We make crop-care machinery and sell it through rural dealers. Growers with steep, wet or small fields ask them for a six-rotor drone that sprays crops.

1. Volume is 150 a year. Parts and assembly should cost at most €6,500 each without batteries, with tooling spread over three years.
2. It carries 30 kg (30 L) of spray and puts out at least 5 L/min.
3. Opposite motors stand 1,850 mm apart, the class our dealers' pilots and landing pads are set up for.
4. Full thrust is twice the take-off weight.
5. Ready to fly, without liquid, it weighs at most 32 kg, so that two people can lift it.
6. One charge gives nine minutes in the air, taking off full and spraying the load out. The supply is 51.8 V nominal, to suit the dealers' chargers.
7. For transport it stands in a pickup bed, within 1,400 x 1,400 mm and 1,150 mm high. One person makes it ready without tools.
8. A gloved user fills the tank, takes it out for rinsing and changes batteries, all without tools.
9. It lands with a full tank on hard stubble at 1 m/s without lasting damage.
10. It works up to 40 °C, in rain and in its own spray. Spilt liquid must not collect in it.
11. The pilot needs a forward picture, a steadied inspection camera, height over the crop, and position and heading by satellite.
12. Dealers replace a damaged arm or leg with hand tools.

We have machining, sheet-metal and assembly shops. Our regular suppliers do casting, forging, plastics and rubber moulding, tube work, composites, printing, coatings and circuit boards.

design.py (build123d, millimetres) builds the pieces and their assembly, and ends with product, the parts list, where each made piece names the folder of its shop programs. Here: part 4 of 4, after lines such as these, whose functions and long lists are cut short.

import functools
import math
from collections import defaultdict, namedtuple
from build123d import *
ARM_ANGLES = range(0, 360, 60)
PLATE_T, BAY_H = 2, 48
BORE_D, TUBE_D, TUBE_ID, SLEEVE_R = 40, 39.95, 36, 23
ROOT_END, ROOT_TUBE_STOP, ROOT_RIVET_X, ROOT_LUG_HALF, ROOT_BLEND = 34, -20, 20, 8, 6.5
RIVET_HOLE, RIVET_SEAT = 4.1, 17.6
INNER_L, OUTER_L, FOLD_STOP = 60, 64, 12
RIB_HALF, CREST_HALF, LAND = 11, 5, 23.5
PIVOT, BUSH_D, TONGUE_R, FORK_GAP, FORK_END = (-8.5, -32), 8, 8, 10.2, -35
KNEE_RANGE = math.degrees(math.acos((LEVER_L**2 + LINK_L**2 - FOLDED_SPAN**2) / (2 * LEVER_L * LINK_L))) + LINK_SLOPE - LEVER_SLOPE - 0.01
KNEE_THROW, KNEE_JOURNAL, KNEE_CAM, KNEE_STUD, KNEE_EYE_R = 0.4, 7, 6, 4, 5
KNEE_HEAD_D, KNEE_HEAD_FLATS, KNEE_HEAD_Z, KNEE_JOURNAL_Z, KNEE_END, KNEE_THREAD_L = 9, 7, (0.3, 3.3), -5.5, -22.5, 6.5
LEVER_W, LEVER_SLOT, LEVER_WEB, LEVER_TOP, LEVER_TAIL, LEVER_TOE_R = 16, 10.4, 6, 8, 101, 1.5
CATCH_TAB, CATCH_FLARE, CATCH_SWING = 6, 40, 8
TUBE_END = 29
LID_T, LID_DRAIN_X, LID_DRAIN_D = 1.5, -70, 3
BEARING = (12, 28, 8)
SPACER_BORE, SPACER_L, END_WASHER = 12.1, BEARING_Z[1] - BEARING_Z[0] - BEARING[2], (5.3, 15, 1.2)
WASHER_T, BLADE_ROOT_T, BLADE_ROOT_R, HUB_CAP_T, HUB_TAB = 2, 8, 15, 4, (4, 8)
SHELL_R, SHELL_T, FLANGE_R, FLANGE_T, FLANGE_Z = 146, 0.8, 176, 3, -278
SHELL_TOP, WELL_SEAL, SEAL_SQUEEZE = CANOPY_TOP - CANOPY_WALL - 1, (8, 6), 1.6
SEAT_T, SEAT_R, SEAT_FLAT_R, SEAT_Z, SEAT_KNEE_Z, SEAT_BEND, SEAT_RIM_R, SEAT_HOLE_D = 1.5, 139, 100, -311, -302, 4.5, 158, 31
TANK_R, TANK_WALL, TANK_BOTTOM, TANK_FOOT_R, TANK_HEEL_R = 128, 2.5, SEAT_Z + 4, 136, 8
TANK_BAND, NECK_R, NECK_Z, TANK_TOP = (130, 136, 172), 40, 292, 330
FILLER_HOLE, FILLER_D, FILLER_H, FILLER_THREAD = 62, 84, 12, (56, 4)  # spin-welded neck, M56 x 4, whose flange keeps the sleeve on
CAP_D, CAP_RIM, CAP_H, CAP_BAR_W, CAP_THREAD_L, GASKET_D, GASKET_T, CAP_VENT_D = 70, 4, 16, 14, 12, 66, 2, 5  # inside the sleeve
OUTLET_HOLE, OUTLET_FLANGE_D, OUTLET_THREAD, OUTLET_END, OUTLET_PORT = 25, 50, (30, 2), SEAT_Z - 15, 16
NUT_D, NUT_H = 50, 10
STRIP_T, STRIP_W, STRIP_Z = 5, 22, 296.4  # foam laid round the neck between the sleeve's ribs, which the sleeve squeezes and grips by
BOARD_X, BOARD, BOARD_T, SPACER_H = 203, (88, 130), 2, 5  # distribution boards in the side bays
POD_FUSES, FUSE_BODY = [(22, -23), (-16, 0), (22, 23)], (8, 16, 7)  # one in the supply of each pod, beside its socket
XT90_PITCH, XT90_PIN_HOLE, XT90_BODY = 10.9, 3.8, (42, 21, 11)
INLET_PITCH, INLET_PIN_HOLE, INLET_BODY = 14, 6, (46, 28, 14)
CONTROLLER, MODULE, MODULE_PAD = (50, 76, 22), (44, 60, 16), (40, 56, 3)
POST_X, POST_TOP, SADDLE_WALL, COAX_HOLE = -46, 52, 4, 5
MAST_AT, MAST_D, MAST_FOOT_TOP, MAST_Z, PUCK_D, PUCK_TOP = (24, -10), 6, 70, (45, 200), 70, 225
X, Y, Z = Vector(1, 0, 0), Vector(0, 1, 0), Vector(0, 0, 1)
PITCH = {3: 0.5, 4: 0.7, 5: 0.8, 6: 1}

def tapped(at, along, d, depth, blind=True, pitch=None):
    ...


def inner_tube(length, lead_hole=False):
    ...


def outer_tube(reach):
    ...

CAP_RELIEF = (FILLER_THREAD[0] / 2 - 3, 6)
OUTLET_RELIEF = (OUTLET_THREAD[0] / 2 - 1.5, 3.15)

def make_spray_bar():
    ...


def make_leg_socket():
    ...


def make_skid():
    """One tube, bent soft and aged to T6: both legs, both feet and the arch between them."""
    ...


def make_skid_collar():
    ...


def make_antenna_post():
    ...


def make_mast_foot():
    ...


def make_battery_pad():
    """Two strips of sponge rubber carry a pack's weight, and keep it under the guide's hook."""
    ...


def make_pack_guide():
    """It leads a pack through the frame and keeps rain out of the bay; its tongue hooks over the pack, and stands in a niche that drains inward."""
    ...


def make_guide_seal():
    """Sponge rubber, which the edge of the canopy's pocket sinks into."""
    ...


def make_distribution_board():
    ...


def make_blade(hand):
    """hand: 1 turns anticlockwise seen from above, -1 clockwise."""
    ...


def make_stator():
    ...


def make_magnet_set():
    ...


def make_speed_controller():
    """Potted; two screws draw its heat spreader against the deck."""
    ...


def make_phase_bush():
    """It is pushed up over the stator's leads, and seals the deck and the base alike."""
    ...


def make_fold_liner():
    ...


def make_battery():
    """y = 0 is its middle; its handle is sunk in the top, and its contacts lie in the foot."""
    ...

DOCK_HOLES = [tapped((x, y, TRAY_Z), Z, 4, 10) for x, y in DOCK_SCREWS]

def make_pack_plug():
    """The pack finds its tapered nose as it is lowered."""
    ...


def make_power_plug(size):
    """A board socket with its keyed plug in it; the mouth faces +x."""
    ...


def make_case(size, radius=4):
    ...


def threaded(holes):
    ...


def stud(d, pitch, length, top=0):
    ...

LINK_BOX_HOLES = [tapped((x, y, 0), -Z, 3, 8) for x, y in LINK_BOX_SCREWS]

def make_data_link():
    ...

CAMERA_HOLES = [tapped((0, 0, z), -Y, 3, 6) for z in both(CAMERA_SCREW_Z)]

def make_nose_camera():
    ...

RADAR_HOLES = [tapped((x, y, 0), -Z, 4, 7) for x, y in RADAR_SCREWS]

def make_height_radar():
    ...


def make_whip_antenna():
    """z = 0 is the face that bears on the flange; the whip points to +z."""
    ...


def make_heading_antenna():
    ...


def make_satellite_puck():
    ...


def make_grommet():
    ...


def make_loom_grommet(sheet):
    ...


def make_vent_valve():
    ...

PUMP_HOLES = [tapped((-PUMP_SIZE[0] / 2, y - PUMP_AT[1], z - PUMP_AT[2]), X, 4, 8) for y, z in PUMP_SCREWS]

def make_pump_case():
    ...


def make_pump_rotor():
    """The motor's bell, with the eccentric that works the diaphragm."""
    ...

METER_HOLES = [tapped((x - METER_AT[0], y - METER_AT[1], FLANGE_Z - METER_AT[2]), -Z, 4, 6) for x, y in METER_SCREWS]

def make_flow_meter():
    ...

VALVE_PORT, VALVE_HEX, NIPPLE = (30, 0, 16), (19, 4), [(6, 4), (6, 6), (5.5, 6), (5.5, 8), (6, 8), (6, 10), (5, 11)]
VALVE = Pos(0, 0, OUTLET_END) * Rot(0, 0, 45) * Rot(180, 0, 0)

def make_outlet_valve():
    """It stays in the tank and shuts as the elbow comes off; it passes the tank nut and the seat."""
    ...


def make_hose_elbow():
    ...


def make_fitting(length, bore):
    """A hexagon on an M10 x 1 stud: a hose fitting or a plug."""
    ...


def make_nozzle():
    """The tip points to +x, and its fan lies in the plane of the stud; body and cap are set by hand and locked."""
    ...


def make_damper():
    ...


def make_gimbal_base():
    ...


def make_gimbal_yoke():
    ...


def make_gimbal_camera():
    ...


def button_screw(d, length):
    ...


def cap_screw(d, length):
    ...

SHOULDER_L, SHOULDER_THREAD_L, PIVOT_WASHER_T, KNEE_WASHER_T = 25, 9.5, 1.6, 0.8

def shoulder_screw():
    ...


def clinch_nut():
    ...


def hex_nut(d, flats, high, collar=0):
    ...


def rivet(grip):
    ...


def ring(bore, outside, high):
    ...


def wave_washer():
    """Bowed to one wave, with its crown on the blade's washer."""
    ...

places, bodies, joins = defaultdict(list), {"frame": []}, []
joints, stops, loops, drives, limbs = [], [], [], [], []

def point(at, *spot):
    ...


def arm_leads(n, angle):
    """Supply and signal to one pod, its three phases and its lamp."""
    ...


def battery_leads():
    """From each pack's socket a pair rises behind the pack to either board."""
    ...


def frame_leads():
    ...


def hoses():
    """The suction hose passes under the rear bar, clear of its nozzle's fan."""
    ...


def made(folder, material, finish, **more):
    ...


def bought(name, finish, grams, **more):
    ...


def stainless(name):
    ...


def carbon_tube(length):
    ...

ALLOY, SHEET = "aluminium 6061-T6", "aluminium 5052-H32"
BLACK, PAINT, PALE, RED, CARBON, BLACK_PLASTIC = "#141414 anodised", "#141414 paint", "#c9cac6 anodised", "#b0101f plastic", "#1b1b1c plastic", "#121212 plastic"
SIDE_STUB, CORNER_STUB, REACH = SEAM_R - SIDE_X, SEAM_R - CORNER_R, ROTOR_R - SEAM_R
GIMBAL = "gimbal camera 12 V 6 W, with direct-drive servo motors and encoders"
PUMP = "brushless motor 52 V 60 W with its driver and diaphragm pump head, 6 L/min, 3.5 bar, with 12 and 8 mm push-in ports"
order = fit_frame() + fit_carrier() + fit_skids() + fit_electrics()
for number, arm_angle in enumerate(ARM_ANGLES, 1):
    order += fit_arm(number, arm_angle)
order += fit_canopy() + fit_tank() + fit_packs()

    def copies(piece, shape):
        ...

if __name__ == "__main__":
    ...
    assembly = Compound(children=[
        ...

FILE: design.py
        *copies("Spray bar", make_spray_bar()),  # Spray bar
        *copies("Leg socket", make_leg_socket()),  # Leg socket
        *copies("Skid", make_skid()),  # Skid
        *copies("Skid collar", make_skid_collar()),  # Skid collar
        *copies("Antenna post", make_antenna_post()),  # Antenna post
        *copies("Mast foot", make_mast_foot()),  # Mast foot
        *copies("Battery pad", make_battery_pad()),  # Battery pad
        *copies("Pack guide", make_pack_guide()),  # Pack guide
        *copies("Guide seal", make_guide_seal()),  # Guide seal
        *copies("Distribution board", make_distribution_board()),  # Distribution board
        *copies("Side inner tube", inner_tube(SIDE_STUB, lead_hole=True)),  # Side inner tube
        *copies("Corner inner tube", inner_tube(CORNER_STUB)),  # Corner inner tube
        *copies("Outer tube", outer_tube(REACH)),  # Outer tube
        *copies("Blade CW", make_blade(-1)),  # Blade CW
        *copies("Blade CCW", make_blade(1)),  # Blade CCW
        *copies("Stator", make_stator()),  # Stator
        *copies("Magnet set", make_magnet_set()),  # Magnet set
        *copies("Speed controller", make_speed_controller()),  # Speed controller
        *copies("Battery", make_battery()),  # Battery
        *copies("Pack plug", make_pack_plug()),  # Pack plug
        *copies("Inlet plug", make_power_plug(INLET_BODY)),  # Inlet plug
        *copies("Power plug", make_power_plug(XT90_BODY)),  # Power plug
        *copies("Signal plug", make_case((6, 10, 10), 0.5)),  # Signal plug
        *copies("Loom plug", make_case((6, 17.5, 10), 0.5)),  # Loom plug
        *copies("Outlet plug", make_case((8.5, 12, 10), 0.5)),  # Outlet plug
        *copies("Pod fuse", make_case(FUSE_BODY, 0.5)),  # Pod fuse
        *copies("Flight controller", make_case(CONTROLLER)),  # Flight controller
        *copies("Heading receiver", make_case(MODULE)),  # Heading receiver
        *copies("Power module", make_case(MODULE)),  # Power module
        *copies("Module pad", make_case(MODULE_PAD)),  # Module pad
        *copies("Data link", make_data_link()),  # Data link
        *copies("Nose camera", make_nose_camera()),  # Nose camera
        *copies("Height radar", make_height_radar()),  # Height radar
        *copies("Whip antenna", make_whip_antenna()),  # Whip antenna
        *copies("Heading antenna", make_heading_antenna()),  # Heading antenna
        *copies("Satellite puck", make_satellite_puck()),  # Satellite puck
        *copies("Mast", ring(0, MAST_D, MAST_Z[1] - MAST_Z[0])),  # Mast
        *copies("Canopy grommet", make_grommet()),  # Canopy grommet
        *copies("Loom grommet", make_loom_grommet(PLATE_T)),  # Loom grommet
        *copies("Panel grommet", make_loom_grommet(LID_T)),  # Panel grommet
        *copies("Well seal", ring(2 * SHELL_R, 2 * (SHELL_R + WELL_SEAL[0]), WELL_SEAL[1])),  # Well seal
        *copies("Neck strip", ring(2 * NECK_R, 2 * (NECK_R + STRIP_T), STRIP_W)),  # Neck strip
        *copies("Vent valve", make_vent_valve()),  # Vent valve
        *copies("Pump case", make_pump_case()),  # Pump case
        *copies("Pump rotor", make_pump_rotor()),  # Pump rotor
        *copies("Flow meter", make_flow_meter()),  # Flow meter
        *copies("Outlet valve", make_outlet_valve()),  # Outlet valve
        *copies("Hose elbow", make_hose_elbow()),  # Hose elbow
        *copies("Nozzle", make_nozzle()),  # Nozzle
        *copies("Hose fitting", make_fitting(14, 6)),  # Hose fitting
        *copies("Bar plug", make_fitting(5, 0)),  # Bar plug
        *copies("Gimbal damper", make_damper()),  # Gimbal damper
        *copies("Gimbal base", make_gimbal_base()),  # Gimbal base
        *copies("Gimbal yoke", make_gimbal_yoke()),  # Gimbal yoke
        *copies("Gimbal camera", make_gimbal_camera()),  # Gimbal camera
        *copies("Fold bush", ring(6.03, BUSH_D, 2 * CREST_HALF)),  # Fold bush
        *copies("Fold liner", make_fold_liner()),  # Fold liner
        *copies("Phase bush", make_phase_bush()),  # Phase bush
        *copies("Antenna bush", ring(3, COAX_HOLE - 0.1, LAND - TUBE_ID / 2)),  # Antenna bush
        *copies("Board spacer", ring(3, 6, SPACER_H)),  # Board spacer
        *copies("Bearing outer ring", ring(17.2, *BEARING[1:])),  # Bearing outer ring
        *copies("Bearing inner ring", ring(BEARING[0], 17.1, BEARING[2])),  # Bearing inner ring
        *copies("Shaft washer", ring(*END_WASHER)),  # Shaft washer
        *copies("Wave washer", wave_washer()),  # Wave washer
        *copies("Washer M4", ring(4.3, 9, KNEE_WASHER_T)),  # Washer M4
        *copies("Washer M6", ring(6.4, 12, PIVOT_WASHER_T)),  # Washer M6
        *copies("Blade washer", ring(10.5, 20, WASHER_T)),  # Blade washer
        *copies("Lever pin", ring(0, 4, LEVER_W)),  # Lever pin
        *copies("Link pin", ring(0, 4, 2 * CREST_HALF)),  # Link pin
        *copies("Tube rivet", rivet(SLEEVE_R - RIVET_SEAT)),  # Tube rivet
        *copies("Saddle rivet", rivet(SLEEVE_R + SADDLE_WALL - RIVET_SEAT)),  # Saddle rivet
        *copies("Pivot screw", shoulder_screw()),  # Pivot screw
        *copies("Clinch nut", clinch_nut()),  # Clinch nut
        *copies("Antenna nut", hex_nut(6, 10, 3)),  # Antenna nut
        *copies("Locknut M3", hex_nut(3, 5.5, 2.4, 4)),  # Locknut M3
        *copies("Locknut M4", hex_nut(4, 7, 3.2, 5)),  # Locknut M4
        *copies("Locknut M5", hex_nut(5, 8, 4.7, 6.2)),  # Locknut M5
        *copies("Screw M3x4", button_screw(3, 4)),  # Screw M3x4
        *copies("Screw M3x5", button_screw(3, 5)),  # Screw M3x5
        *copies("Screw M3x6", button_screw(3, 6)),  # Screw M3x6
        *copies("Screw M3x8", button_screw(3, 8)),  # Screw M3x8
        *copies("Screw M3x12", button_screw(3, 12)),  # Screw M3x12
        *copies("Screw M4x8", button_screw(4, 8)),  # Screw M4x8
        *copies("Screw M4x10", button_screw(4, 10)),  # Screw M4x10
        *copies("Screw M4x12", button_screw(4, 12)),  # Screw M4x12
        *copies("Screw M4x16", button_screw(4, 16)),  # Screw M4x16
        *copies("Screw M4x20", button_screw(4, 20)),  # Screw M4x20
        *copies("Screw M4x35", button_screw(4, 35)),  # Screw M4x35
        *copies("Screw M5x12", button_screw(5, 12)),  # Screw M5x12
        *copies("Screw M6x16", button_screw(6, 16)),  # Screw M6x16
        *copies("Cap screw M3x10", cap_screw(3, 10)),  # Cap screw M3x10
        *copies("Cap screw M3x12", cap_screw(3, 12)),  # Cap screw M3x12
        *copies("Cap screw M3x16", cap_screw(3, 16)),  # Cap screw M3x16
        *copies("Cap screw M3x20", cap_screw(3, 20)),  # Cap screw M3x20
        *copies("Cap screw M5x65", cap_screw(5, 65)),  # Cap screw M5x65
    ])

    ARMS, BLADE_STOW, FULL_THRUST = range(1, len(ARM_ANGLES) + 1), 85, 216

    def each(joint, angle):
        return {joint.format(n): angle for n in ARMS}

    product = {
        "name": "Six-rotor folding crop sprayer, 30 kg",
        "yearly": 150,
        "pieces": {
            "Bottom plate": made("bottom_plate", ALLOY, BLACK),
            "Top plate": made("top_plate", ALLOY, BLACK),
            "Frame post": made("frame_post", ALLOY, BLACK),
            "Well post": made("well_post", ALLOY, BLACK),
            "Arm root": made("arm_root", ALLOY, BLACK),
            "Side panel": made("side_panel", SHEET, PAINT),
            "Nose panel": made("nose_panel", SHEET, PAINT),
            "Tail panel": made("tail_panel", SHEET, PAINT),
            "Cheek panel": made("cheek_panel", SHEET, PAINT),
            "Vent panel": made("vent_panel", SHEET, PAINT),
            "Bay rib": made("bay_rib", SHEET, PAINT),
            "Canopy": made("canopy", "ASA", RED),
            "Canopy clip": made("canopy_clip", SHEET, "aluminium"),
            "Fold inner": made("fold_inner", ALLOY, BLACK),
            "Fold outer": made("fold_outer", ALLOY, BLACK),
            "Latch lever": made("latch_lever", ALLOY, BLACK),
            "Latch link": made("latch_link", "aluminium 7075-T6", PALE),
            "Latch catch": made("latch_catch", "stainless spring steel 301", "blackened steel", flexible=True),
            "Knee pin": made("knee_pin", "stainless steel 420", "stainless steel", threads=stud(KNEE_STUD, PITCH[KNEE_STUD], KNEE_THREAD_L, KNEE_END + KNEE_THREAD_L)),
            "Pod clamp": made("pod_clamp", ALLOY, PALE),
            "Pod lid": made("pod_lid", SHEET, PALE),
            "Pod housing": made("pod_housing", ALLOY, PALE),
            "Motor base": made("motor_base", ALLOY, PALE),
            "Flux ring": made("flux_ring", "mild steel S235", PAINT),
            "Motor bell": made("motor_bell", ALLOY, PALE),
            "Motor shaft": made("motor_shaft", "stainless steel 420", "stainless steel"),
            "Bearing spacer": made("bearing_spacer", ALLOY, "aluminium"),
            "Blade hub": made("blade_hub", ALLOY, PALE),
            "Hub cap": made("hub_cap", ALLOY, PALE),
            "Lamp lens": made("lamp_lens", "PC", "clear"),
            "Lamp board": made("lamp_board", "FR4", "#e8d070 plastic"),
            "Carrier shell": made("carrier_shell", SHEET, PAINT),
            "Carrier flange": made("carrier_flange", SHEET, PAINT),
            "Tie rod": made("tie_rod", ALLOY, BLACK),
            "Tank seat": made("tank_seat", SHEET, PAINT),
            "Tank": made("tank", "HDPE", "#e4e1d4 plastic"),  # uncoloured, so that the level shows
            "Filler neck": made("filler_neck", "HDPE", RED, threads=threaded([tapped((0, 0, FILLER_H), -Z, FILLER_THREAD[0], FILLER_H + 5, pitch=FILLER_THREAD[1])])),
            "Filler cap": made("filler_cap", "HDPE", RED, threads=stud(*FILLER_THREAD, CAP_THREAD_L, -CAP_RELIEF[1])),
            "Cap gasket": made("cap_gasket", "foam", "black foam"),
            "Tank outlet": made("tank_outlet", "HDPE", RED, threads=stud(*OUTLET_THREAD, SEAT_Z - OUTLET_RELIEF[1] - OUTLET_END, SEAT_Z - OUTLET_RELIEF[1])),
            "Tank nut": made("tank_nut", ALLOY, "aluminium", threads=threaded([tapped((0, 0, 0), Z, OUTLET_THREAD[0], NUT_H, pitch=OUTLET_THREAD[1])])),
            "Fin sleeve": made("fin_sleeve", "ASA", BLACK_PLASTIC),
            "Fin": made("fin", SHEET, PAINT),
            "Payload tray": made("payload_tray", ALLOY, BLACK),
            "Tray rod": made("tray_rod", ALLOY, BLACK),
            "Pump bracket": made("pump_bracket", SHEET, PAINT),
            "Pump stay": made("pump_stay", ALLOY, BLACK),
            "Spray bar": made("spray_bar", ALLOY, "aluminium"),
            "Leg socket": made("leg_socket", ALLOY, BLACK),
            "Skid": made("skid", ALLOY, PAINT),
            "Skid collar": made("skid_collar", "rubber EPDM", "black rubber"),
            "Antenna post": made("antenna_post", "PA12", "#252422 plastic"),
            "Mast foot": made("mast_foot", "PA12", BLACK_PLASTIC),
            "Battery pad": made("battery_pad", "foam", "black foam"),
            "Pack guide": made("pack_guide", "ASA", BLACK_PLASTIC),
            "Guide seal": made("guide_seal", "foam", "black foam"),
            "Distribution board": made("distribution_board", "FR4", "green plastic"),
            "Side inner tube": carbon_tube(SIDE_STUB - FOLD_STOP - ROOT_TUBE_STOP),
            "Corner inner tube": carbon_tube(CORNER_STUB - FOLD_STOP - ROOT_TUBE_STOP),
            "Outer tube": carbon_tube(REACH + TUBE_END - FOLD_STOP),
            "Blade CW": bought("folding propeller blade 34 x 11, clockwise", "#34363a plastic", 98, material="carbon-filled nylon"),
            "Blade CCW": bought("folding propeller blade 34 x 11, anticlockwise", "#34363a plastic", 98, material="carbon-filled nylon"),
            "Stator": bought("frameless brushless motor 9616, 100 rpm/V, 52 V 80 A", "copper", 430),
            "Magnet set": bought("frameless brushless motor 9616, 100 rpm/V, 52 V 80 A", "steel", 80),
            "Speed controller": bought("potted sensorless speed controller 14S 80 A, IP67, with bullet sockets for the phases and 12 V lamp output", "#26282b plastic", 90),
            "Battery": bought("plug-in lithium battery pack 14S 51.8 V 14 Ah 25 C, with handle, protection, 250 A fuse, thermistor, anti-spark switch and CAN", BLACK_PLASTIC, 4400),
            "Pack plug": bought("blind-mate battery socket 300 A with CAN contacts, IP67 when mated", BLACK_PLASTIC, 60, threads=threaded(DOCK_HOLES)),
            "Inlet plug": bought("keyed board socket and plug with 8 mm contacts, 150 A", BLACK_PLASTIC, 30),
            "Power plug": bought("XT90 board socket and plug, 30 A, and 90 A for seconds", "yellow plastic", 15),
            "Signal plug": bought("JST XH board socket and plug, 3 poles", "white plastic", 1),
            "Loom plug": bought("JST XH board socket and plug, 6 poles", "white plastic", 1.5),
            "Outlet plug": bought("JST VH board socket and plug, 3 poles, 10 A", "white plastic", 2),
            "Pod fuse": bought("solder-on board fuse 100 A, 75 V DC", "white plastic", 3),
            "Flight controller": bought("flight controller 5 V 3 W, with inertial unit and barometer", "aluminium", 90),
            "Heading receiver": bought("dual-antenna RTK receiver 5 V 1.5 W", BLACK_PLASTIC, 45),
            "Power module": bought("DC-DC converter module 100 V to 12 V 3 A and 5 V 3 A", BLACK_PLASTIC, 45),
            "Module pad": bought("self-adhesive damping pad 40 x 56 x 3", "grey foam", 2, material="foam"),
            "Data link": bought("radio receiver and video transmitter module 12 V 5 W", "#26282b paint", 130, threads=threaded(LINK_BOX_HOLES)),
            "Nose camera": bought("pilot camera 12 V 1.5 W", BLACK_PLASTIC, 25, threads=threaded(CAMERA_HOLES)),
            "Height radar": bought("radar altimeter 24 GHz 12 V 2 W", BLACK_PLASTIC, 45, threads=threaded(RADAR_HOLES)),
            "Whip antenna": bought("bulkhead whip antenna 2.4 GHz", BLACK_PLASTIC, 10, threads=stud(6, 1, 9)),
            "Heading antenna": bought("helical satellite antenna", BLACK_PLASTIC, 18),
            "Satellite puck": bought("satellite receiver and compass 5 V 1 W, with mast holder", BLACK_PLASTIC, 50),
            "Mast": bought("carbon rod 6 x 155", CARBON, 7, material="carbon fibre"),
            "Canopy grommet": bought("split cable grommet 10 x 5", "black rubber", 2, material="rubber"),
            "Loom grommet": bought("cable grommet 20 x 16 for 2 mm sheet", "black rubber", 1.5, material="rubber"),
            "Panel grommet": bought("cable grommet 20 x 16 for 1.5 mm sheet", "black rubber", 1.5, material="rubber"),
            "Well seal": bought("self-adhesive EPDM sponge strip 6 x 8, 942 long", "black foam", 7, material="foam"),
            "Neck strip": bought("foam rubber strip 22 x 5, 270 long", "black foam", 4, material="foam"),
            "Vent valve": bought("push-in duckbill valve for a 5 mm hole", "black rubber", 0.3, material="rubber FKM"),
            "Pump case": bought(PUMP, "#2a2a28 plastic", 260, threads=threaded(PUMP_HOLES)),
            "Pump rotor": bought(PUMP, PAINT, 80),
            "Flow meter": bought("vane flow meter 5 V, 0.3 to 10 L/min, with Hall sensor and 8 mm push-in ports", "#a9bfd6 plastic", 30, threads=threaded(METER_HOLES)),
            "Outlet valve": bought("straight self-closing coupling nipple M16x1.5 with O-ring and strainer", "grey plastic", 8, threads=stud(OUTLET_PORT, 1.5, 10)),
            "Hose elbow": bought("snap-on elbow coupling, push-in for 12 mm hose, with O-ring", "grey plastic", 10, material="acetal (POM)"),
            "Nozzle": bought("swivel nozzle body M10x1 with O-ring, anti-drip valve and 80 degree flat-fan tip, 1.5 L/min at 3 bar", "grey plastic", 9, threads=stud(10, 1, 7)),
            "Hose fitting": bought("push-in fitting M10x1 for 8 mm hose, with O-ring", "grey plastic", 4, threads=stud(10, 1, 7)),
            "Bar plug": bought("blanking plug M10x1 with O-ring", "grey plastic", 2, threads=stud(10, 1, 7)),
            "Gimbal damper": bought("silicone damper ball 18 x 19", "white rubber", 3, material="silicone"),
            "Gimbal base": bought(GIMBAL, PAINT, 130),
            "Gimbal yoke": bought(GIMBAL, PAINT, 170),
            "Gimbal camera": bought(GIMBAL, PAINT, 200),
            "Fold bush": bought("sintered bronze bush 6 x 8 x 10", "bronze", 2, material="sintered bronze"),
            "Fold liner": bought("nylon bush 32 x 36 x 11.5", BLACK_PLASTIC, 2.8, material="PA6"),
            "Phase bush": bought("sealing insert 12 x 9 for three 3 mm leads", "black rubber", 1, material="rubber EPDM"),
            "Antenna bush": bought("nylon cable bush 3 x 5 x 5.5", BLACK_PLASTIC, 0.1, material="PA6"),
            "Board spacer": bought("solder-on spacer M3 x 5, tinned steel", "steel", 0.8, threads=threaded([tapped((0, 0, 0), Z, 3, SPACER_H)])),
            "Bearing outer ring": {"bought": "BEARING 6001"},
            "Bearing inner ring": {"bought": "BEARING 6001"},
            "Shaft washer": bought("large washer ISO 7093, 5.3 x 15 x 1.2", "stainless steel", 1.5),
            "Wave washer": bought("curved spring washer 10.5 x 20 x 0.5, 2.3 high", "stainless steel", 0.9, material="stainless spring steel 301", flexible=True),
            "Washer M4": stainless("ISO7089 M4"),
            "Washer M6": stainless("ISO7089 M6"),
            "Blade washer": {"bought": "NYLON M10"},
            "Lever pin": bought("hardened stainless dowel pin ISO 8734, 4 m6 x 16", "stainless steel", 1.6),
            "Link pin": bought("hardened stainless dowel pin ISO 8734, 4 m6 x 10", "stainless steel", 1),

            "Tube rivet": stainless("RIVET 4x5.4"),  # both are blind rivets, set from outside
            "Saddle rivet": stainless("RIVET 4x9.4"),
            "Pivot screw": bought("hardened stainless shoulder screw ISO 7379, 6 x 25, M5", "stainless steel", 9, threads=stud(5, PITCH[5], SHOULDER_THREAD_L, -SHOULDER_L)),
            "Clinch nut": stainless("CLINCH M3"),
            "Antenna nut": stainless("ISO4035 M6"),
            "Locknut M3": stainless("ISO10511 M3"),
            "Locknut M4": stainless("ISO10511 M4"),
            "Locknut M5": stainless("ISO7040 M5"),
            # Every screw that has no locknut is set with medium thread-locking compound
            "Screw M3x4": stainless("ISO7380 M3x4"),
            "Screw M3x5": stainless("ISO7380 M3x5"),
            "Screw M3x6": stainless("ISO7380 M3x6"),
            "Screw M3x8": stainless("ISO7380 M3x8"),
            "Screw M3x12": stainless("ISO7380 M3x12"),
            "Screw M4x8": stainless("ISO7380 M4x8"),
            "Screw M4x10": stainless("ISO7380 M4x10"),
            "Screw M4x12": stainless("ISO7380 M4x12"),
            "Screw M4x16": stainless("ISO7380 M4x16"),
            "Screw M4x20": stainless("ISO7380 M4x20"),
            "Screw M4x35": stainless("ISO7380 M4x35"),
            "Screw M5x12": stainless("ISO7380 M5x12"),
            "Screw M6x16": stainless("ISO7380 M6x16"),
            "Cap screw M3x10": stainless("ISO4762 M3x10"),
            "Cap screw M3x12": stainless("ISO4762 M3x12"),
            "Cap screw M3x16": stainless("ISO4762 M3x16"),
            "Cap screw M3x20": stainless("ISO4762 M3x20"),
            "Cap screw M5x65": stainless("ISO4762 M5x65"),
        },
        "bodies": bodies,
        "joins": joins,
        "joints": joints,
        "stops": stops,
        "loops": loops,
        "limbs": limbs,
        "drives": drives,
        # The tank is filled to its mark at 30 L
        "tools": [{"on": "Tank seat-1", "at": point(Pos(0, 0, SEAT_Z)), "payload_kg": 30}],
        "carries": [{"on": ["Tank-1"], "newtons": 300}],
        "balances": True,
        # 51.8 V (58.8 full): two 14S packs in parallel, 152 A in loaded hover; each has a switch, a fuse, a socket and a 10 mm2 pair to J1 or J2 of both boards.
        #   Full thrust, twice the take-off weight, takes 480 A: 240 A through each 250 A fuse and 300 A socket, 120 A through each 150 A inlet.
        #   Each pack reports its current by CAN, and the flight controller ends full thrust after two seconds. One pack alone bears a loaded hover.
        #   Pods: J3 to J5 of each board, each behind a 100 A fuse, 6 mm2, 25 A in hover and 80 A for seconds; each controller limits its current, and drives three phases and a 12 V 0.1 A lamp.
        #   Pump: fused 5 A outlet of the right board, 1.2 A, with its speed signal in the same lead. Power module: that of the left board; it bears the 97 V at which D1 clamps.
        # 12 V 3 A from the power module: gimbal, and through the controller's leads the data link, nose camera and radar.
        # 5 V 3 A from the power module: flight controller, heading receiver and flow meter; the satellite puck has its 5 V from the data link.
        # Throttle signals run from the controller to J9 of each board, and from J6 to J8 to the pods. The motors have no brakes or encoders.
        # Heading receiver, puck, radar, flow meter and data link each have a signal lead to the controller; gimbal and nose camera have one to the data link.
        # There is no stop button: the pilot disarms by radio, a pod stops without its signal, and the packs are switched off or pulled out from above.
        "cables": [cable for n, angle in zip(ARMS, ARM_ANGLES) for cable in arm_leads(n, angle)] + battery_leads() + frame_leads() + hoses(),
        "order": order,
        "show": [
            {"light": True, "seconds": 0.2},
            {"move": {**each("rotor {}", 1800), "pump": 1440, "gimbal pan": 60, "gimbal tilt": -60}, "seconds": 2.6, "steady": True},
            {"move": {**each("blade {}a", -BLADE_STOW), **each("blade {}b", BLADE_STOW), "gimbal pan": 0, "gimbal tilt": 0, **each("catch {}", CATCH_SWING)}, "seconds": 0.8},
            {"move": each("link {}", KNEE_RANGE), "seconds": 1.2},
            {"move": each("link {}", 0), "seconds": 1},
            {"move": {**each("blade {}a", 0), **each("blade {}b", 0), **each("catch {}", 0)}, "seconds": 0.6},
        ],
        "spec": {
            "grams": 36400, "volts": 51.8, "run_hours": 0.15,
            "loads": [{"on": "Motor bell-2", "newtons": FULL_THRUST, "way": [0, 0, 1]}, {"in": "Tank-1", "bar": 0.06}],  # the tank is vented
            "flows": [{"of": "water", "bar": 0.06, "in": point(Pos(0, 0, TANK_BOTTOM + 20)), "out": point(VALVE * Pos(VALVE_PORT), -2, 0, 0), "bore": 6}],
        },
    }
